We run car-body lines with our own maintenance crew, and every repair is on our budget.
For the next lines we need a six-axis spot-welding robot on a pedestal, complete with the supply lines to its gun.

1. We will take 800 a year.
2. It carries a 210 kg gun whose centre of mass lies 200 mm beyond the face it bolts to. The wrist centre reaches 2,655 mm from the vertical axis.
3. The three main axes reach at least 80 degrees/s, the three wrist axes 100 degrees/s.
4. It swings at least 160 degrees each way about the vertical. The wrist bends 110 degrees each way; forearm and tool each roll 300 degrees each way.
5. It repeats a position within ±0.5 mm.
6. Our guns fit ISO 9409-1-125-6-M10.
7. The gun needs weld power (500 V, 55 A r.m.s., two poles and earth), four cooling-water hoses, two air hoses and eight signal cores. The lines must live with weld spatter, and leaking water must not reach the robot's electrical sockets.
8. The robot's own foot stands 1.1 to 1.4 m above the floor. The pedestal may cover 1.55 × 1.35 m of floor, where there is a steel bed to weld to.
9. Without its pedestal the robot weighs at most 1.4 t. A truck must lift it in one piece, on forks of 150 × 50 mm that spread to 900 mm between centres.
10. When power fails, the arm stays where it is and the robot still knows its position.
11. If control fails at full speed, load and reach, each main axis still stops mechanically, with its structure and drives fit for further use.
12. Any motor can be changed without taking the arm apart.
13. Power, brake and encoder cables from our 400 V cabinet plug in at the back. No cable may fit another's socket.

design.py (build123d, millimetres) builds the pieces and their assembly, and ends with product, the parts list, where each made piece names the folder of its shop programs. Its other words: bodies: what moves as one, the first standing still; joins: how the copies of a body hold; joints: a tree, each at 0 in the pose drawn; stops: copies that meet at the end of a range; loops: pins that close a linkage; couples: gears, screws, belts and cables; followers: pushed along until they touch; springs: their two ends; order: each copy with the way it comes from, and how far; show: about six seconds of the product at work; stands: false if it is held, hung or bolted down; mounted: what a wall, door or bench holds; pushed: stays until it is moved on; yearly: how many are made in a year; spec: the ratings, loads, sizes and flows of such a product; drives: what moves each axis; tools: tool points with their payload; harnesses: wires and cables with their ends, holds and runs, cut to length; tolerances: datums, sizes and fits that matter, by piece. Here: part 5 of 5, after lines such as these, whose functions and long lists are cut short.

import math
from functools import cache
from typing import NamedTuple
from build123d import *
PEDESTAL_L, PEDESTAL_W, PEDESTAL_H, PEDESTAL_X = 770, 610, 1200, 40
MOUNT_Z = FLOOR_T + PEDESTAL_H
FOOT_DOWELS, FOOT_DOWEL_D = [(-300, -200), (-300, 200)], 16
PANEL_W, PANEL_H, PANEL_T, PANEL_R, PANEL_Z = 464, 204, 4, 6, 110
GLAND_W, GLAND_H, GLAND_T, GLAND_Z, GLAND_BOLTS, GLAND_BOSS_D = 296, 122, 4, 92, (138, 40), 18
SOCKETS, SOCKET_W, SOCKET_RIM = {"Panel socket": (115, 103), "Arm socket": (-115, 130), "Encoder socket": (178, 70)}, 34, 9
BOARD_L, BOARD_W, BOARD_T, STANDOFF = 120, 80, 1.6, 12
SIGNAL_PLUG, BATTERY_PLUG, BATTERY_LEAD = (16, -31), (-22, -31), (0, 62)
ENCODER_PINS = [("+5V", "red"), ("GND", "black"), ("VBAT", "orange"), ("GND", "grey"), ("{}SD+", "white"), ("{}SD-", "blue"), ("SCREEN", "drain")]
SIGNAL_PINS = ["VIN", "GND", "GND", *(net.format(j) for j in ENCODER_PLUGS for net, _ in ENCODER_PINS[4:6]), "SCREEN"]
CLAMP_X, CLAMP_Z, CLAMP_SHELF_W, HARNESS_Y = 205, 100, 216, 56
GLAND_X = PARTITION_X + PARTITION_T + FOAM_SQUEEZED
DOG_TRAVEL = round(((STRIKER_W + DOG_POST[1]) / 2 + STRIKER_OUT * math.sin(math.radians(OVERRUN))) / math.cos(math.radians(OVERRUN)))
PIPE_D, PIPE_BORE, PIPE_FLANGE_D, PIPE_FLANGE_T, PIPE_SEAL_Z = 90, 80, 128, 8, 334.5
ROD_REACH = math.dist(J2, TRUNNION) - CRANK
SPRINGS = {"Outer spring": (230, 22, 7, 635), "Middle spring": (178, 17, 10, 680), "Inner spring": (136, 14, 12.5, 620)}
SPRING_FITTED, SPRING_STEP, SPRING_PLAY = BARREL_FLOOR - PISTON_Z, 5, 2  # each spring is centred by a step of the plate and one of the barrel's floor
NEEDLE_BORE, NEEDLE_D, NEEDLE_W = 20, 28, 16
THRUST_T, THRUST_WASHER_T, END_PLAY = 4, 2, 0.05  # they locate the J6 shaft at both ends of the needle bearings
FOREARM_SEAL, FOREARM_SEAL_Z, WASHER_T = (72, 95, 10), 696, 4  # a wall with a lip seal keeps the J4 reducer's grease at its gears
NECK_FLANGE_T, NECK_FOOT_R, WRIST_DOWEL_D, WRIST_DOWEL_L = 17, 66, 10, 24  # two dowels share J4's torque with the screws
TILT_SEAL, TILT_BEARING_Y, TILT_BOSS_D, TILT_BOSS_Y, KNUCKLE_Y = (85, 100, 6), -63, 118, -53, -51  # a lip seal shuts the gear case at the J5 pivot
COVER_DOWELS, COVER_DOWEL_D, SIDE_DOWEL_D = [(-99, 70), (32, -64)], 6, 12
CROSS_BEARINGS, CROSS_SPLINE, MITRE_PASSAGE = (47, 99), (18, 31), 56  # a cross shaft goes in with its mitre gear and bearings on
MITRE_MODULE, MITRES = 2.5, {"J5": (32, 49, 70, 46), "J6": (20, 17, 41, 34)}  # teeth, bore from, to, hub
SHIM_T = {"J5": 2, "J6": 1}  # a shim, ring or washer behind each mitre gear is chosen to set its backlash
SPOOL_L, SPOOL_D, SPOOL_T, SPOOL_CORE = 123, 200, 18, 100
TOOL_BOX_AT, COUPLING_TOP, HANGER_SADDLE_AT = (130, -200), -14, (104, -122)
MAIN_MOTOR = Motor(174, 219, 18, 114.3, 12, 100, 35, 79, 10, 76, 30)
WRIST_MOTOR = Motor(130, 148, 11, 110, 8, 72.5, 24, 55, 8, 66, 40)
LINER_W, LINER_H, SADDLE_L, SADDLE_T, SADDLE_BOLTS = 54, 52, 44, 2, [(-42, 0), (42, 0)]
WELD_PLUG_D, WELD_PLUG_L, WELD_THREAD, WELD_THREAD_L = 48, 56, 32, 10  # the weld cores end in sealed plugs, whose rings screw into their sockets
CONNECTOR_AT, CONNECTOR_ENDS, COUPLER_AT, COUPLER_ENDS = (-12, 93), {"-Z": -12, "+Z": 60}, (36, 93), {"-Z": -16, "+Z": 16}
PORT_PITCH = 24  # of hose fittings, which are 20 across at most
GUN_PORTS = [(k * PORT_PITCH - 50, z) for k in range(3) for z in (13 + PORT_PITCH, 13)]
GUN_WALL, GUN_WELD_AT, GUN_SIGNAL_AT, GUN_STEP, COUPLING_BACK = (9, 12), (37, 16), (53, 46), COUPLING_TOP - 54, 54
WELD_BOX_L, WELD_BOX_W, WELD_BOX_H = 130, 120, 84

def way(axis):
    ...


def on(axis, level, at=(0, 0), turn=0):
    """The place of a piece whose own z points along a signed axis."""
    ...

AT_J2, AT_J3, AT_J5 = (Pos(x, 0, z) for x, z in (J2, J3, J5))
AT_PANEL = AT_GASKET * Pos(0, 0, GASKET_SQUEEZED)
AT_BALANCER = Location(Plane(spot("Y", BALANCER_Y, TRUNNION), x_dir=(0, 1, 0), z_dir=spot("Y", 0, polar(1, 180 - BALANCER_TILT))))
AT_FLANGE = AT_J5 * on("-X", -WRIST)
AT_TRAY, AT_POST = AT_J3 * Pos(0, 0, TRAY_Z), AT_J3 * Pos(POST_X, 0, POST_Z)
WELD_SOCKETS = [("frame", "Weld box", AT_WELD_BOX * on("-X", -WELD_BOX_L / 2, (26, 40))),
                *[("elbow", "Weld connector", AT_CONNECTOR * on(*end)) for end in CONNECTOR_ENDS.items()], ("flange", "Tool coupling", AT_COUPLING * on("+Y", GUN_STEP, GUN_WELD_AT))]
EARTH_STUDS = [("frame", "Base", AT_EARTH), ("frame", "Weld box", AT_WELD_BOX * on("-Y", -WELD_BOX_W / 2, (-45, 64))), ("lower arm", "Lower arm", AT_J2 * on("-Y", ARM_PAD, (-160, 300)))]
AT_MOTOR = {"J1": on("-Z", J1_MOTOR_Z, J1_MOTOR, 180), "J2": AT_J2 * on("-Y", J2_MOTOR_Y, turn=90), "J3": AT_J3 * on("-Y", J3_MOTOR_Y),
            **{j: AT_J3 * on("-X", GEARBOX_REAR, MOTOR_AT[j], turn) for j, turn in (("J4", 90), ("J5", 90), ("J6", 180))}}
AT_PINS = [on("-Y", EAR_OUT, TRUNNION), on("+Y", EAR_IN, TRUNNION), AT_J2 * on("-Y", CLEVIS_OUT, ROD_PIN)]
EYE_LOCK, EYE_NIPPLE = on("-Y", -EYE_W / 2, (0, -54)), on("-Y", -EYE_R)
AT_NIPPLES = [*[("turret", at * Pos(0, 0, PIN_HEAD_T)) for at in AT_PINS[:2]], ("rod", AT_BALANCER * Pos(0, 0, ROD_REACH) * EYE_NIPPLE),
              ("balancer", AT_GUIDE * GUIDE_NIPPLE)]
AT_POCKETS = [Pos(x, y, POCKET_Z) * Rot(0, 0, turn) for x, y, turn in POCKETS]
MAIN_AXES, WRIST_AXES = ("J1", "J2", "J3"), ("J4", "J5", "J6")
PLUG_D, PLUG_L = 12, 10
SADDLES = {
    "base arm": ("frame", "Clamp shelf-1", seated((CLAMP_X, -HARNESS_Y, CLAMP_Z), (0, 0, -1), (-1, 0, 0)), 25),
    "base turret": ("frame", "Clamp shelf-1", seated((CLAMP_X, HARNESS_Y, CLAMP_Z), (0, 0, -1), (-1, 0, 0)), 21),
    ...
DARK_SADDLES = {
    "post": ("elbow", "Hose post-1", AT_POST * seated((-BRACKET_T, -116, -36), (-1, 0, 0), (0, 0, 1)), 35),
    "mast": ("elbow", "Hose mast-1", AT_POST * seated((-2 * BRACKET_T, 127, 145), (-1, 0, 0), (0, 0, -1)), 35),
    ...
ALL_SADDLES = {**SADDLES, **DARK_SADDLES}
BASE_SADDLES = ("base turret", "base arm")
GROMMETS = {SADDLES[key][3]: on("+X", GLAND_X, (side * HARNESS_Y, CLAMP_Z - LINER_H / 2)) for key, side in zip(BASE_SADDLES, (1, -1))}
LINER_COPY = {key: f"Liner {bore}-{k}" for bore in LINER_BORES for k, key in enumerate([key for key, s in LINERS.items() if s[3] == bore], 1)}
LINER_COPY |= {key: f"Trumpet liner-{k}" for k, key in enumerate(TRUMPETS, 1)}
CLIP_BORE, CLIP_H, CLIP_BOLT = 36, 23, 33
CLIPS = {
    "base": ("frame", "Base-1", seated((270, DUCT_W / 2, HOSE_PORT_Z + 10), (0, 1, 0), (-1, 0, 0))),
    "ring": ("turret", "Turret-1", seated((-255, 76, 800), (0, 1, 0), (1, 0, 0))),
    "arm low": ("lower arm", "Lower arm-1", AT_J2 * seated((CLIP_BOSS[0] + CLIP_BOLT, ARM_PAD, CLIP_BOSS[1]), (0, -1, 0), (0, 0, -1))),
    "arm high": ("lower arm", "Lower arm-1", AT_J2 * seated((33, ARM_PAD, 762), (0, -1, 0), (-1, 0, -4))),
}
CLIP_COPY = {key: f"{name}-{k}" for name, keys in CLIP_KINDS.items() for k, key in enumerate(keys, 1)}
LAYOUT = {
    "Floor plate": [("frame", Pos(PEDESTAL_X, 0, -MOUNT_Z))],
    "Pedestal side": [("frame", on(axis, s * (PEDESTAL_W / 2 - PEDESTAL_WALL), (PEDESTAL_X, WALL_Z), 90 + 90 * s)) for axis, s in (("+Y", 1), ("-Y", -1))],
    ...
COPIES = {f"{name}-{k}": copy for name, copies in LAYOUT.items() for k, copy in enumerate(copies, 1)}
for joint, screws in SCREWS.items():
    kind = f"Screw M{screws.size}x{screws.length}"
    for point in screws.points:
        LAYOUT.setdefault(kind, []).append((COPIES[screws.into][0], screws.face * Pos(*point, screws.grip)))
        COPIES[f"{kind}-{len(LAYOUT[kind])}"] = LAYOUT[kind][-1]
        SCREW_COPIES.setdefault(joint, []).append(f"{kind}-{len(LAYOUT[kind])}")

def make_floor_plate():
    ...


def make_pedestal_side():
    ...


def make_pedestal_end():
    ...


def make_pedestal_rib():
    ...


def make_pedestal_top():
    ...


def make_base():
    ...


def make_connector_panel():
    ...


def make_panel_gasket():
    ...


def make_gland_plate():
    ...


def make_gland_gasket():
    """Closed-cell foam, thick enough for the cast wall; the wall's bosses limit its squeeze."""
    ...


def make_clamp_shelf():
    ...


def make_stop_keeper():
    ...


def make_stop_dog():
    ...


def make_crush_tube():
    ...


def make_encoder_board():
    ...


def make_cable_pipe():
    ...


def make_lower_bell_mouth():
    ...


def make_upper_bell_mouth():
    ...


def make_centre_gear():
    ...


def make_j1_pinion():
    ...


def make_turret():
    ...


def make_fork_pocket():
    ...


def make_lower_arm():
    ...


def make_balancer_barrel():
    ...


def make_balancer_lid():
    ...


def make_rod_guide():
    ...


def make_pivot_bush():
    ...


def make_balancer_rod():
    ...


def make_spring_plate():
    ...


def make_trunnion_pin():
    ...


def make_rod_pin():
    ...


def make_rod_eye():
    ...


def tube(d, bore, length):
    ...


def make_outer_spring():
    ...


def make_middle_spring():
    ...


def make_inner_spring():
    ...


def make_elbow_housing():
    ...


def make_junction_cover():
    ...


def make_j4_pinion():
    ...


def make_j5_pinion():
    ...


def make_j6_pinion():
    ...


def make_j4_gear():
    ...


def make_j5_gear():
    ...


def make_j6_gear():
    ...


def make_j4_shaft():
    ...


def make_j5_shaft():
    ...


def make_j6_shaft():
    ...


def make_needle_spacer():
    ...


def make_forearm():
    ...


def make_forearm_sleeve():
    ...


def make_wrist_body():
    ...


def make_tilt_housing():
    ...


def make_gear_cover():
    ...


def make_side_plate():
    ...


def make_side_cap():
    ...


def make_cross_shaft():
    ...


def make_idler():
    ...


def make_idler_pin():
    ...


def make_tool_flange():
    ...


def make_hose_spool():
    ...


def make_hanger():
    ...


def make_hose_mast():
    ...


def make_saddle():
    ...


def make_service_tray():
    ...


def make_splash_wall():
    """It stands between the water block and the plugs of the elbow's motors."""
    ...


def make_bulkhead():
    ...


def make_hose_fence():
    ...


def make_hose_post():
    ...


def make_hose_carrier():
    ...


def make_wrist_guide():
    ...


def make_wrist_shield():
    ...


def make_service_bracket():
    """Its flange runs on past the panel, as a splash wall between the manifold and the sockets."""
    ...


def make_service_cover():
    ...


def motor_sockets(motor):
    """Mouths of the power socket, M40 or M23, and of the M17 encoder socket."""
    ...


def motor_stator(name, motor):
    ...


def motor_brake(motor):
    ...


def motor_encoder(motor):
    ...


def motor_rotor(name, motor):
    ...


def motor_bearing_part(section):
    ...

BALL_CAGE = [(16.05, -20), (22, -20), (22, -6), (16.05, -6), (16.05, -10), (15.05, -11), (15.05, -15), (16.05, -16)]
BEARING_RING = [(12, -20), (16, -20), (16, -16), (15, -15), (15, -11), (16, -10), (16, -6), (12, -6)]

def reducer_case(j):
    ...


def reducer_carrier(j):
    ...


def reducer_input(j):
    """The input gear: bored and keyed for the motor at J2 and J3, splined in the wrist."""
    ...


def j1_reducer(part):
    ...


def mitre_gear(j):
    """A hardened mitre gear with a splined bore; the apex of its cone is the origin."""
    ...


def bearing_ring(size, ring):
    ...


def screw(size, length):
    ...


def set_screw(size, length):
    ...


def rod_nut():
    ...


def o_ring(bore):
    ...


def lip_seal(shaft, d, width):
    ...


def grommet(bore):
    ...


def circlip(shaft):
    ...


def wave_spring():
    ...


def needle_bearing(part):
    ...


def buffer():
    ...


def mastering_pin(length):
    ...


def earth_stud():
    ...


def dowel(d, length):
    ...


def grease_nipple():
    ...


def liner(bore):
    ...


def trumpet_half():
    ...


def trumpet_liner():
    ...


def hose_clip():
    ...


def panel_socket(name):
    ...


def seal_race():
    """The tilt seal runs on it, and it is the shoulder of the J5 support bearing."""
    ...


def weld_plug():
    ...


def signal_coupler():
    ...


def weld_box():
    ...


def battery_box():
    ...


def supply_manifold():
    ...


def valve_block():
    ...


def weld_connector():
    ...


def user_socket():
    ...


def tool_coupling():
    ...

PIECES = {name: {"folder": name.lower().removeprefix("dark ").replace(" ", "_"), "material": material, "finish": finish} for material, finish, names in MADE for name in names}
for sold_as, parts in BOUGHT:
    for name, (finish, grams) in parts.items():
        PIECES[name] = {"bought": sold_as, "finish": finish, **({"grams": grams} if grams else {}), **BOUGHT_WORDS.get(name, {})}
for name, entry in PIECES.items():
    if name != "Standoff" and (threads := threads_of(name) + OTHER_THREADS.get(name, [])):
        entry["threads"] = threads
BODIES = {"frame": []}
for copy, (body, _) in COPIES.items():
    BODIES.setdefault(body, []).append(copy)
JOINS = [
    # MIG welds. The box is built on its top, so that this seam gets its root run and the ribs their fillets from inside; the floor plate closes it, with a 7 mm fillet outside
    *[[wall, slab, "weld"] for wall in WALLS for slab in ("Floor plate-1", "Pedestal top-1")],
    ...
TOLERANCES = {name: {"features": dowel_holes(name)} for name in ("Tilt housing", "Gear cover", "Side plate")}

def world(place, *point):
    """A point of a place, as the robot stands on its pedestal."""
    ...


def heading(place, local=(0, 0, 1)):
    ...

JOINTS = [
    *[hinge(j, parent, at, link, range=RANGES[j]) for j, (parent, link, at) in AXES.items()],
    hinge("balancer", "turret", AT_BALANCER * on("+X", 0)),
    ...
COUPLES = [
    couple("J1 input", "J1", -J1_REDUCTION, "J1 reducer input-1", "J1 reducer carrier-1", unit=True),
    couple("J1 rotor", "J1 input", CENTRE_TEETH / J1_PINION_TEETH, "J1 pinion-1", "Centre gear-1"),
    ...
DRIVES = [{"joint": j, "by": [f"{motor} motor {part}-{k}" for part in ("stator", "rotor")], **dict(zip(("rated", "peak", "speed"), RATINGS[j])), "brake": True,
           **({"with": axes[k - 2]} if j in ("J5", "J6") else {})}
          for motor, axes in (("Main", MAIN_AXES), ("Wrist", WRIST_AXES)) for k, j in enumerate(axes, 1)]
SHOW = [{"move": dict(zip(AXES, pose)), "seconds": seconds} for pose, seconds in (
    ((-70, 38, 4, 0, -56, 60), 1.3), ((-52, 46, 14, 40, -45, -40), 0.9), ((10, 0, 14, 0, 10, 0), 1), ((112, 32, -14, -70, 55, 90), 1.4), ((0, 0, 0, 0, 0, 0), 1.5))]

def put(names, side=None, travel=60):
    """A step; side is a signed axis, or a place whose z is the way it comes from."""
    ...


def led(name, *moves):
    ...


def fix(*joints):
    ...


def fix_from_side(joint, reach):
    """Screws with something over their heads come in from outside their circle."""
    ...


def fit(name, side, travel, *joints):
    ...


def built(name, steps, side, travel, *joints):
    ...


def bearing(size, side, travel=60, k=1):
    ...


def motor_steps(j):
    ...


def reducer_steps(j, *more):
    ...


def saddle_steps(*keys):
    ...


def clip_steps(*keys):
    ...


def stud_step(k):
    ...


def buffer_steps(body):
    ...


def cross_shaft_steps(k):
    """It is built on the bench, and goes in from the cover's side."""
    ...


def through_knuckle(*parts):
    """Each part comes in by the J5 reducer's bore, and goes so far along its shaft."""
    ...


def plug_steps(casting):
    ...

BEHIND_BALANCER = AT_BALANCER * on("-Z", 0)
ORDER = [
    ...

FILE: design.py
    *fit("Cable pipe", "-Z", 360, "pipe"), *fit("Lower bell mouth", "-Z", 40, "bell mouth"), led("Upper bell mouth", (0, 0, 130), (0, 400, 0)),
    *built("gland plate", [
        put("Gland plate"), *[put(f"Grommet {bore}", "+X", 20) for bore in GROMMETS], put("Gland gasket", "-X", 10), *fit("Clamp shelf", "-X", 20, "shelf"), *saddle_steps(*BASE_SADDLES),
    ], "+X", 280, "gland"),
    *reducer_steps("J2"), *fit("Lower arm", "-Y", 110, "J2 output"), *plug_steps("Lower arm-1"), stud_step(3), *motor_steps("J2"),
    # A press holds the springs until the lid and its two jack bolts are on; the bolts come out once the rod is pinned
    *built("balancer", [
        put("Balancer barrel"), put("Rod guide", AT_BALANCER, 40), put("Pivot bush-1", "+Y", 30), put("Pivot bush-2", "-Y", 30),
        put(list(SPRINGS), BEHIND_BALANCER, 480),
        *built("rod", [put("Balancer rod"), put("Spring plate", BEHIND_BALANCER, 70), put("Rod nut", BEHIND_BALANCER, 30)], BEHIND_BALANCER, 560),
        *fit("Balancer lid", BEHIND_BALANCER, 20, "lid"),
        *built("rod eye", [put("Rod eye"), put("Pivot bush-3", "+Y", 30), put("Pivot bush-4", "-Y", 30)], AT_BALANCER, 45),
        put("Eye set screw", AT_BALANCER * EYE_LOCK, 14),
    ], AT_BALANCER * on("-Y", 0), 400),
    *[step for k, (pin, at) in enumerate(zip(("Trunnion pin-1", "Trunnion pin-2", "Rod pin-1"), AT_PINS), 1) for step in fit(pin, at, 100, f"pin {k}")],
    *[put(f"Grease nipple-{k}", at, 8) for k, (_, at) in enumerate(AT_NIPPLES, 1)],
    *built("elbow", [put("Elbow housing"), *plug_steps("Elbow housing-1"), *buffer_steps("elbow"), *reducer_steps("J3"), *motor_steps("J3")], "+Y", 120, "J3 output"),
    put("Wave spring", "-X", 130),
    # On the bench, a sleeve through each gear's hub backs the inner ring while the next gear is pressed in
    *built("drive gears", [put("J4 gear"), bearing("61810", "+X", 20), *built("J5 gear", [put("J5 gear"), bearing("61905", "+X", 20, 2)], "+X", 40),
                           *built("J6 gear", [put("J6 gear"), bearing("61905", "+X", 20)], "+X", 80)], "-X", 120),
    put("J6 shaft", "-X", 130), put("Thrust washer", "-X"),
    *built("J4 shaft", [put("J4 shaft"), bearing("6012", "+X")], "-X", 1100),
    *built("forearm", [put("Forearm"), put("Forearm seal", "-X", 70), *plug_steps("Forearm-1")], "-X", 1020), *fit("Forearm washer", "-X", 10, "forearm"),
    *[step for j in WRIST_AXES for step in motor_steps(j)],
    *reducer_steps("J4", put("Wrist dowel", "-X", 15)),
    # The J5 shaft is built into the wrist body on the bench, where a press backs its end, and then goes into the forearm with it
    *built("wrist body", [
        put("Wrist body"), *built("J5 shaft", [put("J5 shaft"), put(["Needle ring-1", "Needle cage-1"], "-X", 70), put("Needle spacer", "-X", 55),
                                               put(["Needle ring-2", "Needle cage-2"], "-X", 20), bearing("61908", "-X", 45)], "+X", 180),
        *through_knuckle(("Large shim-1", 60), ("Large mitre gear-1", 55), ("Circlip 38", 35)),
    ], "-X", 1100), *fix_from_side("J4 output", 1),
    *through_knuckle(("Thrust bearing", 35), ("Small mitre gear-1", 35), ("Small end washer-1", 12)),
    *fix("small mitre 1"), *plug_steps("Wrist body-1"),
    put("Seal race", "-Y", 30), *built("tilt housing", [put("Tilt housing"), put("Tilt seal", "-Y", 45)], "-Y", 240),
    bearing("61816", "-Y", 40), *cross_shaft_steps(1), *cross_shaft_steps(2), *plug_steps("Tilt housing-1"), put("Cover dowel", "-Y", 12),
    *built("gear cover", [
        put("Gear cover"), *fit("Idler pin", "+Y", 10, "idler"),
        *built("idler", [put("Idler"), bearing("6002", "-Y", 25), bearing("6002", "-Y", 25, 2)], "+Y", 25), put("Circlip 15", "+Y", 5),
    ], "-Y", 45, "gear cover"),
    *reducer_steps("J6", put("Small shim", "+X", 30), put("Small mitre gear-4", "+X", 30), *fit("Small end washer-4", "+X", 10, "small mitre 4")),
    *reducer_steps("J5", put("Large shim-2", "-Y", 30), put("Large mitre gear-2", "-Y", 35), *fit("Large end washer", "-Y", 25, "large mitre")),
    put("Side dowel", "+Y", 20), *fit("Side plate", "+Y", 20, "J5 output", "side plate"), *fit("Side cap", "+Y", 10, "side cap"),
    *fit("Tool flange", "-X", 20, "J6 output"), put("Flange dowel", "-X", 15),
    *fit("Hose spool", "-X", 20), *fix_from_side("spool", 1),
    *built("hanger", [put("Hanger"), *fit("Tool coupling", "-Z", 100, "coupling")], "-Z", 80, "hanger"),
    *fit("Forearm sleeve-1", "+Y", 120, "sleeve 1"), *fit("Forearm sleeve-2", "-Y", 120, "sleeve 2"),
    *fit("Hose carrier", "-Y", 160, "carrier"), *fit("Wrist shield", "-Y", 20, "shield"), *fit("Wrist guide", "-Y", 20, "guide"),
    *built("service tray", [put("Service tray"), *saddle_steps("elbow")], "+Z", 80), *fit("Splash wall", "+Z", 60, "tray"),
    *fit("Valve block", "+Z", 20, "valves"),
    *built("bulkhead", [put("Bulkhead"), *fit("Weld connector", "-X", 30, "weld connector"), *fit("Signal coupler", "-X", 30, "signal coupler")], "+Z", 80, "bulkhead"),
    put("Hose post", "+Z", 280), *fit("Hose fence", "+Z", 20, "post"), *fit("Hose mast", "-X", 20, "mast"),
    *built("service bracket", [put("Service bracket"), *fit("Supply manifold", "-Z", 20, "manifold"), *fit("Weld box", "+Z", 20, "weld box"), stud_step(2)], "+Y", 20, "service bracket"),
    *[put(f"Weld plug-{k}", at, WELD_THREAD_L + 2) for k, (_, _, at) in enumerate(WELD_SOCKETS, 1)],
    *saddle_steps(*(key for key in ALL_SADDLES if key not in ("elbow", *BASE_SADDLES))), *motor_steps("J1"),
    put("Panel gasket", "+X", 10),

    *built("connector panel", [
        put("Connector panel"), put("Standoff", "+X", 20), *fit(list(SOCKETS), "+X", 20, *SOCKETS), *fit("Battery box", "+X", 20, "battery"),
        *fit("Encoder board", "-X", 20, "board 1", "board 2", "board 3", "board 4"),
    ], "+X", 45, "panel"),
    *fit("Junction cover", "+Y", 20, "junction"), *fit("User socket", "+Y", 20, "user socket"),
    *[step for k, at in enumerate(AT_POCKETS, 1) for step in fit(f"Fork pocket-{k}", at * on("+Y", 0), 90, f"pocket {k}")],
    *built("pedestal", [put("Pedestal top"), put("Pedestal side", "-Z"), put("Pedestal rib", "-Z", PEDESTAL_H), put("Pedestal end", "-Z", PEDESTAL_H), put("Floor plate", "-Z"),
                        put("Vent plug", "+Z", 12), put("Foot dowel", "+Z", 25)], "-Z", 100),
    *fix_from_side("base", 0.5), *clip_steps(*CLIPS), *fit("Service cover", "+Z", 100, "service cover"),
]


# ================================================================ wiring
# The cell's fence and the cabinet are left out: the cabinet's three cables plug into the panel's sockets. Its two-channel stop circuit opens the drive contactors and drops the brakes.
#   400 V 3-phase, from the six-axis amplifier: panel socket (J1, J2) and arm socket (J3 to J6); 20 A to each main motor on 6 mm2 (45 A for seconds), 8 A to each wrist motor on 1.5 mm2
#   90 V DC, from the amplifier's brake output: 0.5 A to each brake, on two cores of its motor's cable
#   5 V, 1.2 A, and six serial pairs to the amplifier's encoder inputs: encoder socket, encoder board, and a screened cable to each encoder
#   Screens: each drain wire has a pin on the board, whose plated holes and standoffs bond it to the earthed panel
#   6 V, from the battery box through the board: keeps the encoders' counts while the power is off
#   Weld primary, 500 V 1 kHz from the weld timer, 55 A r.m.s. over the duty: weld box, weld connector on the elbow, tool coupling; two poles and earth on 25 mm2, in sealed plugs of their own
#   A 16 mm2 bond from the weld box earths the lower arm, on which the sheathed weld cables lie open
#   24 V DC, 1 A, from the cabinet's inputs and outputs, for the gun's valves, switches and thermostat: a screened cable with M12 plugs along the same way
#   Air: supply manifold, valve block, then two hoses to the tool coupling and two to the user outlets on the elbow
#   Cooling water: supply manifold, valve block, two hoses to the tool coupling and two back, valve block, supply manifold
# The air gun, with its valves and transformer, is left out.
POWER_PINS = [("{}U", "brown"), ("{}V", "black"), ("PE", "green-yellow"), ("{}BK+", "red"), ("{}BK-", "white"), ("{}W", "grey")]  # M40 and M23, 6 pins
WELD_PINS = [("WELD U", "black", 55), ("WELD V", "black", 55), ("GUN PE", "green-yellow", 0)]
GUN_PINS = [("CLOSE", "white", 0.3), ("+24V", "brown", 1), ("RETRACT", "green", 0.3), ("EQUALISE", "yellow", 0.3), ("CLOSED", "grey", 0.01), ("RETRACTED", "pink", 0.01),
            ("0V", "blue", 1), ("THERMOSTAT", "red", 0.01)]  # M12, 8 pins
SUPPLY_HOSE_D, GUN_HOSE_D = 12, 10
ROBOT = Pos()


def via(place, *points):
    return [world(place, *point) for point in points]


def mouth(copy, by, place, **more):
    return {"on": copy, "by": by, "at": world(place), "out": heading(place), **more}


def held(*keys):
    holds = {key: (LINER_COPY[key], s[2], LINER_H / 2) for key, s in ALL_SADDLES.items()} | {key: (CLIP_COPY[key], c[2], CLIP_H) for key, c in CLIPS.items()}
    return {key: {"by": holds[key][0], "at": world(holds[key][1], 0, 0, holds[key][2]), "along": heading(holds[key][1], (0, 1, 0))} for key in keys}


def through_partition(key):
    """A harness leaves the connector box by a grommet, and is clamped behind it."""
    bore = SADDLES[key][3]
    return {"grommet": {"by": f"Grommet {bore}-1", "at": world(GROMMETS[bore], 0, 0, GLAND_T / 2), "along": list(FORWARD)}, **held(key)}


def breakout(place, point, along):
    return {"at": world(place, *point), "along": list(along)}


def contacts(copy, back, points):
    return mouth(copy, "ferrule", back, pins={str(n): world(back, *point, 0) for n, point in enumerate(points, 1)})


def socket_end(name, count):
    """The contacts behind a socket of the panel, in rows of three."""
    rows = math.ceil(count / 3)
    return contacts(f"{name}-1", AT_PANEL * on("-Z", PANEL_T - 10, (SOCKETS[name][0], 0)), [(9 * (n % 3 - 1), 8 * (n // 3 - (rows - 1) / 2)) for n in range(count)])


def motor_harness(name, socket, exits, holds, runs):
    """Fine-stranded single cores, which bear the twist at J1. exits: for each motor, the ways in which its angled power and encoder plugs point."""
    ends, wires, cables = {"panel": socket_end(socket, len(POWER_PINS) * len(exits))}, [], []
    for n, (j, ways) in enumerate(exits.items()):
        kind, axes, motor, part, power, size, amps = (("Main", MAIN_AXES, MAIN_MOTOR, "stator", "M40 6", 6, 20) if j in MAIN_AXES
                                                      else ("Wrist", WRIST_AXES, WRIST_MOTOR, "encoder", "M23 6", 1.5, 8))
        for end, plug, at, exit_way in zip(("power", "encoder"), (power, f"M17 {len(ENCODER_PINS)}"), motor_sockets(motor), ways):
            ends[f"{j} {end}"] = mouth(f"{kind} motor {part}-{axes.index(j) + 1}", plug, AT_MOTOR[j] * at, exit=list(exit_way), keyed=f"coding {n + 1}")
        ends[f"{j} board"] = {"board": "Encoder board-1", "ref": j, "keyed": "numbered sleeve"}
        for k, (net, colour) in enumerate(POWER_PINS, 1):
            area, load = (0.5, 0.5) if "BK" in net else (size, amps * (net != "PE"))
            wires.append([net.format(j), f"panel.{len(POWER_PINS) * n + k}", f"{j} power.{k}", f"{area} mm2 flex 600 V {colour}", load])
        cables.append({"kind": "6x0.25 screened robot cable, twisted pairs, with drain wire", "from": f"{j} board", "to": f"{j} encoder",
                       "cores": [[net.format(j), str(k), str(k), colour, 0.2 * (net != "SCREEN")] for k, (net, colour) in enumerate(ENCODER_PINS, 1)]})
    return {"name": name, "after": "@J1 motor", "ends": ends, "holds": holds, "runs": runs, "wires": wires, "cables": cables}


def dress_pack(name, hose_d, hoses, weld, signal, holds, runs, bond=None):
    """Hoses (each with its colour), weld lines and signal cable in one bundle. Each line has two ends, and each end its free length to the bundle.
    In a pack that is sleeved from end to end the weld lines are single cores; in one that lies open they are sheathed cables, and a bond earths the arm under them."""
    ends, tails = {}, []
    first, last = (run["via"][k] if isinstance(run, dict) else run[k] for run, k in ((runs[0], 0), (runs[-1], -1)))
    for line, (*_, (start, lead), (end, tail)) in {**hoses, "weld": weld, "signal": signal}.items():
        ends |= {f"{line} from": start, f"{line} to": end}
        tails += [covered("sleeve", *run) if line == "weld" and not bond else run for run in ([f"{line} from", lead, first], [last, tail, f"{line} to"])]
    cables = [*[{"kind": f"{colour} hose", "d": hose_d, "from": f"{hose} from", "to": f"{hose} to"} for hose, (colour, _, _) in hoses.items()],
              {"kind": "8x0.25 screened robot cable", "from": "signal from", "to": "signal to",
               "cores": [[net, str(k), str(k), colour, amps] for k, (net, colour, amps) in enumerate(GUN_PINS, 1)]}]
    if bond:
        (start, lead), (end, hold, tail) = bond
        ends |= {"bond from": start, "bond to": end}
        tails += [["bond from", lead, first], [hold, tail, "bond to"]]
        wires = [["GUN PE", "bond from.1", "bond to.1", "16 mm2 flex green-yellow"]]
        cables += [{"kind": "1x25 robot cable, 1000 V, PUR sheath", "from": "weld from", "to": "weld to", "cores": [[net, str(k), str(k), colour, amps]]}
                   for k, (net, colour, amps) in enumerate(WELD_PINS, 1)]
    else:
        wires = [[net, f"weld from.{k}", f"weld to.{k}", f"25 mm2 flex 600 V {colour}", amps] for k, (net, colour, amps) in enumerate(WELD_PINS, 1)]
    return {"name": name, "after": CLIP_COPY["arm high"], "ends": ends, "holds": holds, "runs": runs + tails, "wires": wires, "cables": cables}


def port(name, side, level, at, by="fitting"):
    return mouth(f"{name}-1", by, COPIES[f"{name}-1"][1] * on(side, level, at))


def weld_port(k):
    _, unit, at = WELD_SOCKETS[k - 1]
    return mouth(f"{unit}-1", f"M40 {len(WELD_PINS)}", at * Pos(0, 0, WELD_PLUG_L), drawn=f"Weld plug-{k}", amps=135, mm2=25)


def signal_port(name, side, level, at=(0, 0)):
    return port(name, side, level, at, f"M12 {len(GUN_PINS)}")


def stud_end(k, out):
    at = EARTH_STUDS[k - 1][2]
    return {"on": f"Earth stud-{k}", "by": "ring M6", "at": world(at, 0, 0, 4), "out": list(out), "row": heading(at)}


def supply_port(y):
    return port("Supply manifold", "-X", -23, (y, -50))


def valve_port(side, column, z):
    return port("Valve block", side, 55 * way(side).X, (column * PORT_PITCH, z))


def gun_port(k):
    return port("Tool coupling", "+Y", COUPLING_TOP, GUN_PORTS[k])


def covered(cover, *run):
    return {"via": list(run), "cover": cover}


UP, DOWN, FORWARD, REARWARD, INWARD = (0, 0, 1), (0, 0, -1), (-1, 0, 0), (1, 0, 0), (0, -1, 0)
# Colour, and free length at the valve block and at the tool coupling
GUN_HOSES = {"tips in": ("white", 130, 100), "transformer in": ("white", 120, 100), "tips out": ("white", 117, 96), "transformer out": ("white", 106, 96),
             "gun air": ("black", 104, 100), "equaliser air": ("black", 93, 100)}
SERVICE_LOOP = 300  # the leads behind the panel let it come 130 off its seat while it is plugged
GROMMET_TO_SADDLE = GLAND_X + GLAND_T / 2 - CLAMP_X
HARNESSES = [
    {"name": "Signal lead", "after": "Encoder board-1", "ends": {"panel": socket_end("Encoder socket", len(SIGNAL_PINS)), "board": {"board": "Encoder board-1", "ref": "J7"}},
     "runs": [["panel", 255, *via(ROBOT, (352, 95, 135)), "board"]],
     "cables": [{"kind": "16x0.25 screened cable, twisted pairs", "from": "panel", "to": "board",
                 "cores": [[net, str(k), str(k), colour, {"VIN": 1.2, "GND": 0.6, "SCREEN": 0}.get(net, 0.05)]
                           for k, (net, colour) in enumerate(zip(SIGNAL_PINS, ["red", "black", "black", *["white", "blue"] * 6, "drain"]), 1)]}]},
    {"name": "Battery lead", "after": "Encoder board-1",
     "ends": {"box": mouth("Battery box-1", "lead", AT_PANEL * on("-Z", PANEL_T - 6, BATTERY_LEAD), row=[0, 1, 0]), "board": {"board": "Encoder board-1", "ref": "J8"}},
     "runs": [covered("twisted", "box", 80, *via(ROBOT, (402, -10, 160)), "board")],
     "wires": [["BAT", "box.1", "board.1", "AWG24 red", 0.01], ["GND", "box.2", "board.2", "AWG24 black", 0.01]]},
    {"name": "Earth lead", "after": "@J1 motor",
     "ends": {"panel": mouth("Panel socket-1", "ferrule", AT_PANEL * on("-Z", PANEL_T - 10, (SOCKETS["Panel socket"][0], -32))),
              "stud": stud_end(1, INWARD)},
     "runs": [["panel", 260, "stud"]], "wires": [["PE", "panel.1", "stud.1", "6 mm2 flex green-yellow"]]},
    motor_harness("Turret harness", "Panel socket", {"J1": (INWARD, UP), "J2": (REARWARD, REARWARD)},
                  {**through_partition("base turret"), **held("wall motors"), "root": breakout(ROBOT, (290, 56, 74), FORWARD), "fork": breakout(ROBOT, (30, 35, 790), (-1, 1, 0.6))},
                  [covered("sleeve", "panel", SERVICE_LOOP, "root", 28, "grommet", GROMMET_TO_SADDLE, "base turret", 800, *via(ROBOT, (80, 30, 90), (24, 0, 200), (22, 4, 380)), "wall motors", 102, "fork"),
                   *[[f"{j} board", SERVICE_LOOP, "root"] for j in ("J1", "J2")],
                   covered("sleeve", "fork", 380, *via(ROBOT, (-120, 60, 690), (-150, 60, 590)), "J1 power"), ["fork", 290, *via(ROBOT, (-100, 140, 730)), "J1 encoder"],
                   covered("sleeve", "fork", 385, "J2 power"), ["fork", 425, "J2 encoder"]]),
    # This harness and the dress pack cross J2 and J3 in free loops
    motor_harness("Arm harness", "Arm socket", {"J3": (UP, UP), "J4": (DOWN, DOWN), "J5": (INWARD, INWARD), "J6": (INWARD, INWARD)},
                  {**through_partition("base arm"), **held("table", "ear", "arm foot", "arm head", "elbow"), "root": breakout(ROBOT, (290, -56, 74), FORWARD),
                   "fork": breakout(AT_J3, (-40, -85, 195), (1, 0.4, 0))},
                  [covered("sleeve", "panel", SERVICE_LOOP, "root", 28, "grommet", GROMMET_TO_SADDLE, "base arm", 820, *via(ROBOT, (70, -36, 80), (0, -22, 200), (0, -22, 400), (-30, -70, 460)), "table",
                           295, *via(ROBOT, (-195, -300, 365)), "ear"),
                   *[[f"{j} board", SERVICE_LOOP, "root"] for j in ("J3", *WRIST_AXES)],
                   covered("grey sleeve", "ear", 560, *via(AT_J2, (90, -400, -20)), "arm foot"),
                   covered("grey conduit 32", "arm foot", 830, *via(AT_J2, (-20, -362, 280), (-76, -325, 365), (-90, -290, 550), (-88, -320, 742), (-76, -360, 850)), "arm head"),
                   covered("grey sleeve", "arm head", 520, *via(AT_J3, (-62, -420, 120)), "elbow"),
                   covered("sleeve", "elbow", 200, *via(AT_J3, (-74, -145, 218)), "fork", 370, *via(AT_J3, (120, -30, 185)), "J3 power"),
                   ["fork", 400, *via(AT_J3, (110, -30, 165)), "J3 encoder"],
                   *[run for j, length in zip(WRIST_AXES, (135, 210, 165)) for run in (covered("sleeve", "fork", length, f"{j} power"), ["fork", length + 50, f"{j} encoder"])]]),
    dress_pack("Lower dress pack", SUPPLY_HOSE_D,
               {"water in": ("green", (supply_port(0), 245), (valve_port("+X", -1, 40), 205)), "water out": ("green", (supply_port(30), 260), (valve_port("+X", 0, 40), 205)),
                "air": ("black", (supply_port(-30), 225), (valve_port("+X", 1, 40), 215))},
               ((weld_port(1), 180), (weld_port(2), 117)),
               ((signal_port("Weld box", "-X", -WELD_BOX_L / 2, (-20, 30)), 155), (signal_port("Signal coupler", "-Z", COUPLER_ENDS["-Z"]), 155)),
               {**held("base", "wall hoses", "ring", "front", "hose foot", "arm low", "arm high", "hose head", "tray"), "root": breakout(ROBOT, (335, 238, 122), (-0.6, -1, -0.35)),
                "cuff": breakout(ROBOT, (-505, 145, 715), (-0.4, 0, -1))},
               [["root", 87, "base"],
                covered("sleeve", "base", 1045, *via(ROBOT, (171, 190, 90), (60, 90, 40), (-14, 11, 200), (-14, 11, 380)), "wall hoses"),
                covered("ties", "wall hoses", 310, *via(ROBOT, (-110, 60, 785)), "ring", 290, "cuff"),
                covered("grey sleeve", "cuff", 490, *via(ROBOT, (-490, 100, 480), (-428, -14, 409)), "front"),
                covered("grey sleeve", "front", 640, *via(AT_J2, (-100, -330, -230), (-110, -380, -40)), "hose foot"),
                covered("ties", "hose foot", 231, "arm low", 416, *via(AT_J2, (-79, -358, 554), (-5, -358, 658)), "arm high", 172, "hose head"),
                covered("grey sleeve", "hose head", 800, *via(AT_J3, (170, -350, 120), (140, -290, 290)), "tray")],
               ((stud_end(2, FORWARD), 205), (stud_end(3, DOWN), "hose foot", 140))),
    # The loops round J4 and J6 are long enough for a full turn each way
    dress_pack("Upper dress pack", GUN_HOSE_D,
               {name: (colour, (valve_port("-X", k // 2 - 1, 57 - k % 2 * PORT_PITCH), lead), (gun_port(k), tail)) for k, (name, (colour, lead, tail)) in enumerate(GUN_HOSES.items())},
               ((weld_port(3), 155), (weld_port(4), 119)),
               ((signal_port("Signal coupler", "+Z", COUPLER_ENDS["+Z"]), 190), (signal_port("Tool coupling", "+Y", GUN_STEP, GUN_SIGNAL_AT), 145)),
               {**held(*DARK_SADDLES), "root": breakout(AT_TRAY, (-362, -190, 14), (-1, 1.5, 0))},
               [["root", 121, "post"],
                covered("grey sleeve", "post", 540, *via(ROBOT, (-701, -70, 2290), (-701, 63, 2371)), "mast"),
                covered("yellow sleeve", "mast", 1390, *via(ROBOT, (-680, 150, 1950), (-790, 161, 1770), (-890, 170, 1960), (-880, 70, 2135)), "carrier top"),
                covered("grey sleeve", "carrier top", 410, *via(ROBOT, (-1060, -125, 2110)), "carrier rear", 60, "carrier front"),
                covered("sleeve", "carrier front", 460, *via(AT_J5, (40, -176, 8)), "cuff"),
                covered("sleeve", "cuff", 860, *via(AT_J5, (-270, -190, -60), (-290, -140, -220), (-295, -30, -180), (-300, 40, -60)), "hanger")]),
    {"name": "User air lines",
     "ends": {**{f"from {k}": port("User socket", "-X", -42, (y, 25)) for k, y in enumerate((-19, 19))}, **{f"to {k}": valve_port("-X", k - 0.5, 12) for k in (0, 1)}},
     "holds": {"root": breakout(AT_J3, (-345, 100, 0), (0.2, -1, 0.3)), "fork": breakout(AT_J3, (-325, -210, 190), (0, -0.4, 1))},
     "runs": [["root", 405, *via(AT_J3, (-290, -110, 60)), "fork"], *[run for k in (0, 1) for run in ([f"from {k}", 165, "root"], ["fork", 120 - 8 * k, f"to {k}"])]],
     "cables": [{"kind": "black hose", "d": 10, "from": f"from {k}", "to": f"to {k}"} for k in (0, 1)]},
]


def placed(name, piece):
    return [Pos(0, 0, MOUNT_Z) * at * piece for _, at in LAYOUT[name]]


if __name__ == "__main__":
    assembly = Compound(children=[
        *placed("Floor plate", make_floor_plate()),  # Floor plate
        *placed("Pedestal side", make_pedestal_side()),  # Pedestal side
        *placed("Pedestal end", make_pedestal_end()),  # Pedestal end
        *placed("Pedestal rib", make_pedestal_rib()),  # Pedestal rib
        *placed("Pedestal top", make_pedestal_top()),  # Pedestal top
        *placed("Vent plug", set_screw(PLUG_D, PLUG_L)),  # Vent plug
        *placed("Foot dowel", dowel(FOOT_DOWEL_D, 50)),  # Foot dowel
        *placed("Base", make_base()),  # Base
        *placed("Datum pin", mastering_pin(50)),  # Datum pin
        *placed("Stop keeper", make_stop_keeper()),  # Stop keeper
        *placed("Stop dog", make_stop_dog()),  # Stop dog
        *placed("Crush tube", make_crush_tube()),  # Crush tube
        *placed("Gland gasket", make_gland_gasket()),  # Gland gasket
        *placed("Gland plate", make_gland_plate()),  # Gland plate
        *placed("Clamp shelf", make_clamp_shelf()),  # Clamp shelf
        *placed("Grommet 21", grommet(21)),  # Grommet 21
        *placed("Grommet 25", grommet(25)),  # Grommet 25
        *placed("Panel gasket", make_panel_gasket()),  # Panel gasket
        *placed("Connector panel", make_connector_panel()),  # Connector panel
        *placed("Panel socket", panel_socket("Panel socket")),  # Panel socket
        *placed("Arm socket", panel_socket("Arm socket")),  # Arm socket
        *placed("Encoder socket", panel_socket("Encoder socket")),  # Encoder socket
        *placed("Battery box", battery_box()),  # Battery box
        *placed("Standoff", tube(4.2, 3, STANDOFF)),  # Standoff
        *placed("Encoder board", make_encoder_board()),  # Encoder board
        *placed("Earth stud", earth_stud()),  # Earth stud
        *placed("Service bracket", make_service_bracket()),  # Service bracket
        *placed("Service cover", make_service_cover()),  # Service cover
        *placed("Supply manifold", supply_manifold()),  # Supply manifold
        *placed("Weld box", weld_box()),  # Weld box
        *placed("Cable pipe", make_cable_pipe()),  # Cable pipe
        *placed("Lower bell mouth", make_lower_bell_mouth()),  # Lower bell mouth
        *placed("Upper bell mouth", make_upper_bell_mouth()),  # Upper bell mouth
        *placed("J1 reducer carrier", j1_reducer("carrier")),  # J1 reducer carrier
        *placed("J1 reducer case", j1_reducer("case")),  # J1 reducer case
        *placed("J1 reducer input", j1_reducer("input")),  # J1 reducer input
        *placed("Centre gear", make_centre_gear()),  # Centre gear
        *placed("Pipe seal", lip_seal(PIPE_D, 110, 12)),  # Pipe seal
        *placed("J1 pinion", make_j1_pinion()),  # J1 pinion
        *placed("Turret", make_turret()),  # Turret
        *placed("Mastering pin", mastering_pin(70)),  # Mastering pin
        *placed("Fork pocket", make_fork_pocket()),  # Fork pocket
        *placed("Buffer", buffer()),  # Buffer
        *placed("Main motor stator", motor_stator("Main motor stator", MAIN_MOTOR)),  # Main motor stator
        *placed("Main motor brake", motor_brake(MAIN_MOTOR)),  # Main motor brake
        *placed("Main motor encoder", motor_encoder(MAIN_MOTOR)),  # Main motor encoder
        *placed("Wrist motor stator", motor_stator("Wrist motor stator", WRIST_MOTOR)),  # Wrist motor stator
        *placed("Wrist motor brake", motor_brake(WRIST_MOTOR)),  # Wrist motor brake
        *placed("Wrist motor encoder", motor_encoder(WRIST_MOTOR)),  # Wrist motor encoder
        *placed("Main motor rotor", motor_rotor("Main motor rotor", MAIN_MOTOR)),  # Main motor rotor
        *placed("Wrist motor rotor", motor_rotor("Wrist motor rotor", WRIST_MOTOR)),  # Wrist motor rotor
        *placed("Wrist motor ball cage", motor_bearing_part(BALL_CAGE)),  # Wrist motor ball cage
        *placed("Wrist motor bearing ring", motor_bearing_part(BEARING_RING)),  # Wrist motor bearing ring
        *placed("J2 reducer case", reducer_case("J2")),  # J2 reducer case
        *placed("J2 reducer carrier", reducer_carrier("J2")),  # J2 reducer carrier
        *placed("J3 reducer case", reducer_case("J3")),  # J3 reducer case
        *placed("J3 reducer carrier", reducer_carrier("J3")),  # J3 reducer carrier
        *placed("J4 reducer case", reducer_case("J4")),  # J4 reducer case
        *placed("J4 reducer carrier", reducer_carrier("J4")),  # J4 reducer carrier
        *placed("J5 reducer case", reducer_case("J5")),  # J5 reducer case
        *placed("J5 reducer carrier", reducer_carrier("J5")),  # J5 reducer carrier
        *placed("J6 reducer case", reducer_case("J6")),  # J6 reducer case
        *placed("J6 reducer carrier", reducer_carrier("J6")),  # J6 reducer carrier
        *placed("J2 reducer input", reducer_input("J2")),  # J2 reducer input
        *placed("J3 reducer input", reducer_input("J3")),  # J3 reducer input
        *placed("J4 reducer input", reducer_input("J4")),  # J4 reducer input
        *placed("J5 reducer input", reducer_input("J5")),  # J5 reducer input
        *placed("J6 reducer input", reducer_input("J6")),  # J6 reducer input
        *placed("Lower arm", make_lower_arm()),  # Lower arm
        *placed("Balancer barrel", make_balancer_barrel()),  # Balancer barrel
        *placed("Balancer lid", make_balancer_lid()),  # Balancer lid
        *placed("Rod guide", make_rod_guide()),  # Rod guide
        *placed("Outer spring", make_outer_spring()),  # Outer spring
        *placed("Middle spring", make_middle_spring()),  # Middle spring
        *placed("Inner spring", make_inner_spring()),  # Inner spring
        *placed("Pivot bush", make_pivot_bush()),  # Pivot bush
        *placed("Balancer rod", make_balancer_rod()),  # Balancer rod
        *placed("Spring plate", make_spring_plate()),  # Spring plate
        *placed("Rod nut", rod_nut()),  # Rod nut
        *placed("Rod eye", make_rod_eye()),  # Rod eye
        *placed("Eye set screw", set_screw(8, 12)),  # Eye set screw
        *placed("Grease nipple", grease_nipple()),  # Grease nipple
        *placed("Trunnion pin", make_trunnion_pin()),  # Trunnion pin
        *placed("Rod pin", make_rod_pin()),  # Rod pin
        *placed("Elbow housing", make_elbow_housing()),  # Elbow housing
        *placed("Junction cover", make_junction_cover()),  # Junction cover
        *placed("User socket", user_socket()),  # User socket
        *placed("J4 pinion", make_j4_pinion()),  # J4 pinion
        *placed("J5 pinion", make_j5_pinion()),  # J5 pinion
        *placed("J6 pinion", make_j6_pinion()),  # J6 pinion
        *placed("J4 gear", make_j4_gear()),  # J4 gear
        *placed("J4 shaft", make_j4_shaft()),  # J4 shaft
        *placed("J5 gear", make_j5_gear()),  # J5 gear
        *placed("J5 shaft", make_j5_shaft()),  # J5 shaft
        *placed("J6 gear", make_j6_gear()),  # J6 gear
        *placed("J6 shaft", make_j6_shaft()),  # J6 shaft
        *placed("Wave spring", wave_spring()),  # Wave spring
        *placed("Needle ring", needle_bearing("ring")),  # Needle ring
        *placed("Needle cage", needle_bearing("cage")),  # Needle cage
        *placed("Needle spacer", make_needle_spacer()),  # Needle spacer
        *placed("Thrust washer", tube(25, NEEDLE_BORE + 0.04, THRUST_WASHER_T - END_PLAY)),  # Thrust washer
        *placed("Thrust bearing", tube(35, NEEDLE_BORE + 0.04, THRUST_T - END_PLAY)),  # Thrust bearing
        *placed("Forearm", make_forearm()),  # Forearm
        *placed("Forearm washer", tube(25, 10.5, WASHER_T)),  # Forearm washer
        *placed("Forearm seal", lip_seal(*FOREARM_SEAL)),  # Forearm seal
        *placed("Forearm sleeve", make_forearm_sleeve()),  # Forearm sleeve
        *placed("Wrist body", make_wrist_body()),  # Wrist body
        *placed("Seal race", seal_race()),  # Seal race
        *placed("Wrist dowel", dowel(WRIST_DOWEL_D, WRIST_DOWEL_L)),  # Wrist dowel
        *placed("Large mitre gear", mitre_gear("J5")),  # Large mitre gear
        *placed("Small mitre gear", mitre_gear("J6")),  # Small mitre gear
        *placed("Large end washer", tube(42, 8.4, 3)),  # Large end washer
        *placed("Small end washer", tube(20, 6.4, 2)),  # Small end washer
        *placed("Circlip 38", circlip(38)),  # Circlip 38
        *placed("Large shim", tube(47, 40.1, SHIM_T["J5"])),  # Large shim
        *placed("Small shim", tube(25, 18.1, SHIM_T["J6"])),  # Small shim
        *placed("Setting ring", tube(36, 20, CROSS_BEARINGS[0] - MITRES["J6"][2])),  # Setting ring
        *placed("Cross shaft", make_cross_shaft()),  # Cross shaft
        *placed("Idler", make_idler()),  # Idler
        *placed("Idler pin", make_idler_pin()),  # Idler pin
        *placed("Circlip 15", circlip(15)),  # Circlip 15
        *placed("Tilt housing", make_tilt_housing()),  # Tilt housing
        *placed("Tilt seal", lip_seal(*TILT_SEAL)),  # Tilt seal
        *placed("Cover dowel", dowel(COVER_DOWEL_D, 16)),  # Cover dowel
        *placed("Gear cover", make_gear_cover()),  # Gear cover
        *placed("Side plate", make_side_plate()),  # Side plate
        *placed("Side dowel", dowel(SIDE_DOWEL_D, 28)),  # Side dowel
        *placed("Side cap", make_side_cap()),  # Side cap
        *placed("Tool flange", make_tool_flange()),  # Tool flange
        *placed("Flange dowel", dowel(10, 24)),  # Flange dowel
        *placed("Hose spool", make_hose_spool()),  # Hose spool
        *placed("Hanger", make_hanger()),  # Hanger
        *placed("Tool coupling", tool_coupling()),  # Tool coupling
        *placed("Service tray", make_service_tray()),  # Service tray
        *placed("Splash wall", make_splash_wall()),  # Splash wall
        *placed("Bulkhead", make_bulkhead()),  # Bulkhead
        *placed("Valve block", valve_block()),  # Valve block
        *placed("Weld connector", weld_connector()),  # Weld connector
        *placed("Weld plug", weld_plug()),  # Weld plug
        *placed("Signal coupler", signal_coupler()),  # Signal coupler
        *placed("Hose post", make_hose_post()),  # Hose post
        *placed("Hose mast", make_hose_mast()),  # Hose mast
        *placed("Hose fence", make_hose_fence()),  # Hose fence
        *placed("Hose carrier", make_hose_carrier()),  # Hose carrier
        *placed("Wrist guide", make_wrist_guide()),  # Wrist guide
        *placed("Wrist shield", make_wrist_shield()),  # Wrist shield
        *placed("Saddle", make_saddle()),  # Saddle
        *placed("Dark saddle", make_saddle()),  # Dark saddle
        *placed("Liner 21", liner(21)),  # Liner 21
        *placed("Liner 25", liner(25)),  # Liner 25
        *placed("Liner 35", liner(35)),  # Liner 35
        *placed("Liner 42", liner(42)),  # Liner 42
        *placed("Trumpet half", trumpet_half()),  # Trumpet half
        *placed("Trumpet liner", trumpet_liner()),  # Trumpet liner
        *placed("Hose clip", hose_clip()),  # Hose clip
        *placed("Arm clip", hose_clip()),  # Arm clip
        *placed("Grease plug", set_screw(PLUG_D, PLUG_L)),  # Grease plug
        *placed("Bearing 61822 outer", bearing_ring("61822", "outer")),  # Bearing 61822 outer
        *placed("Bearing 61822 inner", bearing_ring("61822", "inner")),  # Bearing 61822 inner
        *placed("Bearing 61905 outer", bearing_ring("61905", "outer")),  # Bearing 61905 outer

        *placed("Bearing 61905 inner", bearing_ring("61905", "inner")),  # Bearing 61905 inner
        *placed("Bearing 61810 outer", bearing_ring("61810", "outer")),  # Bearing 61810 outer
        *placed("Bearing 61810 inner", bearing_ring("61810", "inner")),  # Bearing 61810 inner
        *placed("Bearing 6012 outer", bearing_ring("6012", "outer")),  # Bearing 6012 outer
        *placed("Bearing 6012 inner", bearing_ring("6012", "inner")),  # Bearing 6012 inner
        *placed("Bearing 61908 outer", bearing_ring("61908", "outer")),  # Bearing 61908 outer
        *placed("Bearing 61908 inner", bearing_ring("61908", "inner")),  # Bearing 61908 inner
        *placed("Bearing 61816 outer", bearing_ring("61816", "outer")),  # Bearing 61816 outer
        *placed("Bearing 61816 inner", bearing_ring("61816", "inner")),  # Bearing 61816 inner
        *placed("Bearing 6206 outer", bearing_ring("6206", "outer")),  # Bearing 6206 outer
        *placed("Bearing 6206 inner", bearing_ring("6206", "inner")),  # Bearing 6206 inner
        *placed("Bearing 6004 outer", bearing_ring("6004", "outer")),  # Bearing 6004 outer
        *placed("Bearing 6004 inner", bearing_ring("6004", "inner")),  # Bearing 6004 inner
        *placed("Bearing 6002 outer", bearing_ring("6002", "outer")),  # Bearing 6002 outer
        *placed("Bearing 6002 inner", bearing_ring("6002", "inner")),  # Bearing 6002 inner
        *placed("O-ring 122", o_ring(122)),  # O-ring 122
        *placed("O-ring 115", o_ring(115)),  # O-ring 115
        *placed("O-ring 89", o_ring(89)),  # O-ring 89
        *placed("O-ring 410", o_ring(410)),  # O-ring 410
        *placed("O-ring 180", o_ring(180)),  # O-ring 180
        *placed("O-ring 145", o_ring(145)),  # O-ring 145
        *placed("O-ring 118", o_ring(118)),  # O-ring 118
        *placed("O-ring 68", o_ring(68)),  # O-ring 68
        *placed("O-ring 269", o_ring(269)),  # O-ring 269
        *placed("O-ring 245", o_ring(245)),  # O-ring 245
        *placed("O-ring 181", o_ring(181)),  # O-ring 181
        *placed("O-ring 155", o_ring(155)),  # O-ring 155
        *placed("O-ring 135", o_ring(135)),  # O-ring 135
        *placed("Screw M20x65", screw(20, 65)),  # Screw M20x65
        *placed("Screw M6x12", screw(6, 12)),  # Screw M6x12
        *placed("Screw M4x8", screw(4, 8)),  # Screw M4x8
        *placed("Screw M3x8", screw(3, 8)),  # Screw M3x8
        *placed("Screw M8x16", screw(8, 16)),  # Screw M8x16
        *placed("Screw M5x8", screw(5, 8)),  # Screw M5x8
        *placed("Screw M6x16", screw(6, 16)),  # Screw M6x16
        *placed("Screw M6x20", screw(6, 20)),  # Screw M6x20
        *placed("Screw M16x50", screw(16, 50)),  # Screw M16x50
        *placed("Screw M12x50", screw(12, 50)),  # Screw M12x50
        *placed("Screw M8x20", screw(8, 20)),  # Screw M8x20
        *placed("Screw M8x70", screw(8, 70)),  # Screw M8x70
        *placed("Screw M12x35", screw(12, 35)),  # Screw M12x35
        *placed("Screw M8x25", screw(8, 25)),  # Screw M8x25
        *placed("Screw M16x70", screw(16, 70)),  # Screw M16x70
        *placed("Screw M10x45", screw(10, 45)),  # Screw M10x45
        *placed("Screw M10x50", screw(10, 50)),  # Screw M10x50
        *placed("Screw M10x35", screw(10, 35)),  # Screw M10x35
        *placed("Screw M8x30", screw(8, 30)),  # Screw M8x30
        *placed("Screw M10x25", screw(10, 25)),  # Screw M10x25
        *placed("Screw M6x70", screw(6, 70)),  # Screw M6x70
        *placed("Screw M6x25", screw(6, 25)),  # Screw M6x25
        *placed("Screw M4x10", screw(4, 10)),  # Screw M4x10
        *placed("Screw M6x8", screw(6, 8)),  # Screw M6x8
    ])

product = {
    "name": "Six-axis spot-welding robot, 210 kg, 2655 mm reach, on a pedestal",
    "yearly": 800,
    "pieces": PIECES,
    "bodies": BODIES,
    "joins": JOINS,
    "tolerances": TOLERANCES,
    "joints": JOINTS,
    "loops": [{"between": ["rod", "lower arm"], "at": world(AT_BALANCER, 0, 0, ROD_REACH), "axis": [0, 1, 0]}],
    "couples": COUPLES,
    "followers": [{"joint": "stop dog", "between": ["Stop dog-1", "Turret-1"], "pushed": True}],
    "stops": [{"joint": "stop dog", "at": end, "between": [f"Crush tube-{k}", "Base-1"]} for k, end in enumerate((-DOG_TRAVEL, DOG_TRAVEL), 1)],
    "springs": [{"copy": f"{name}-1", "from": ["rod", world(LAYOUT[name][0][1])], "to": ["balancer", world(LAYOUT[name][0][1], 0, 0, SPRING_FITTED)]} for name in SPRINGS],
    "drives": DRIVES,
    "tools": [{"on": "Hose spool-1", "at": world(AT_FLANGE, 0, 0, SPOOL_L), "payload_kg": 210}],
    "harnesses": HARNESSES,
    "order": ORDER,
    "show": SHOW,
    "stands": False,
    "mounted": ["Floor plate-1"],  # welded round its edge to a steel bed in the floor, which is left out; loose, it would tip at full reach
    # The robot's 1240 kg, and an estimated 820 kg of pedestal and floor plate
    "spec": {"grams": 2060000, "mates": [["Tool flange-1", "PCD 125"], ["Hose spool-1", "PCD 125"]]},
}
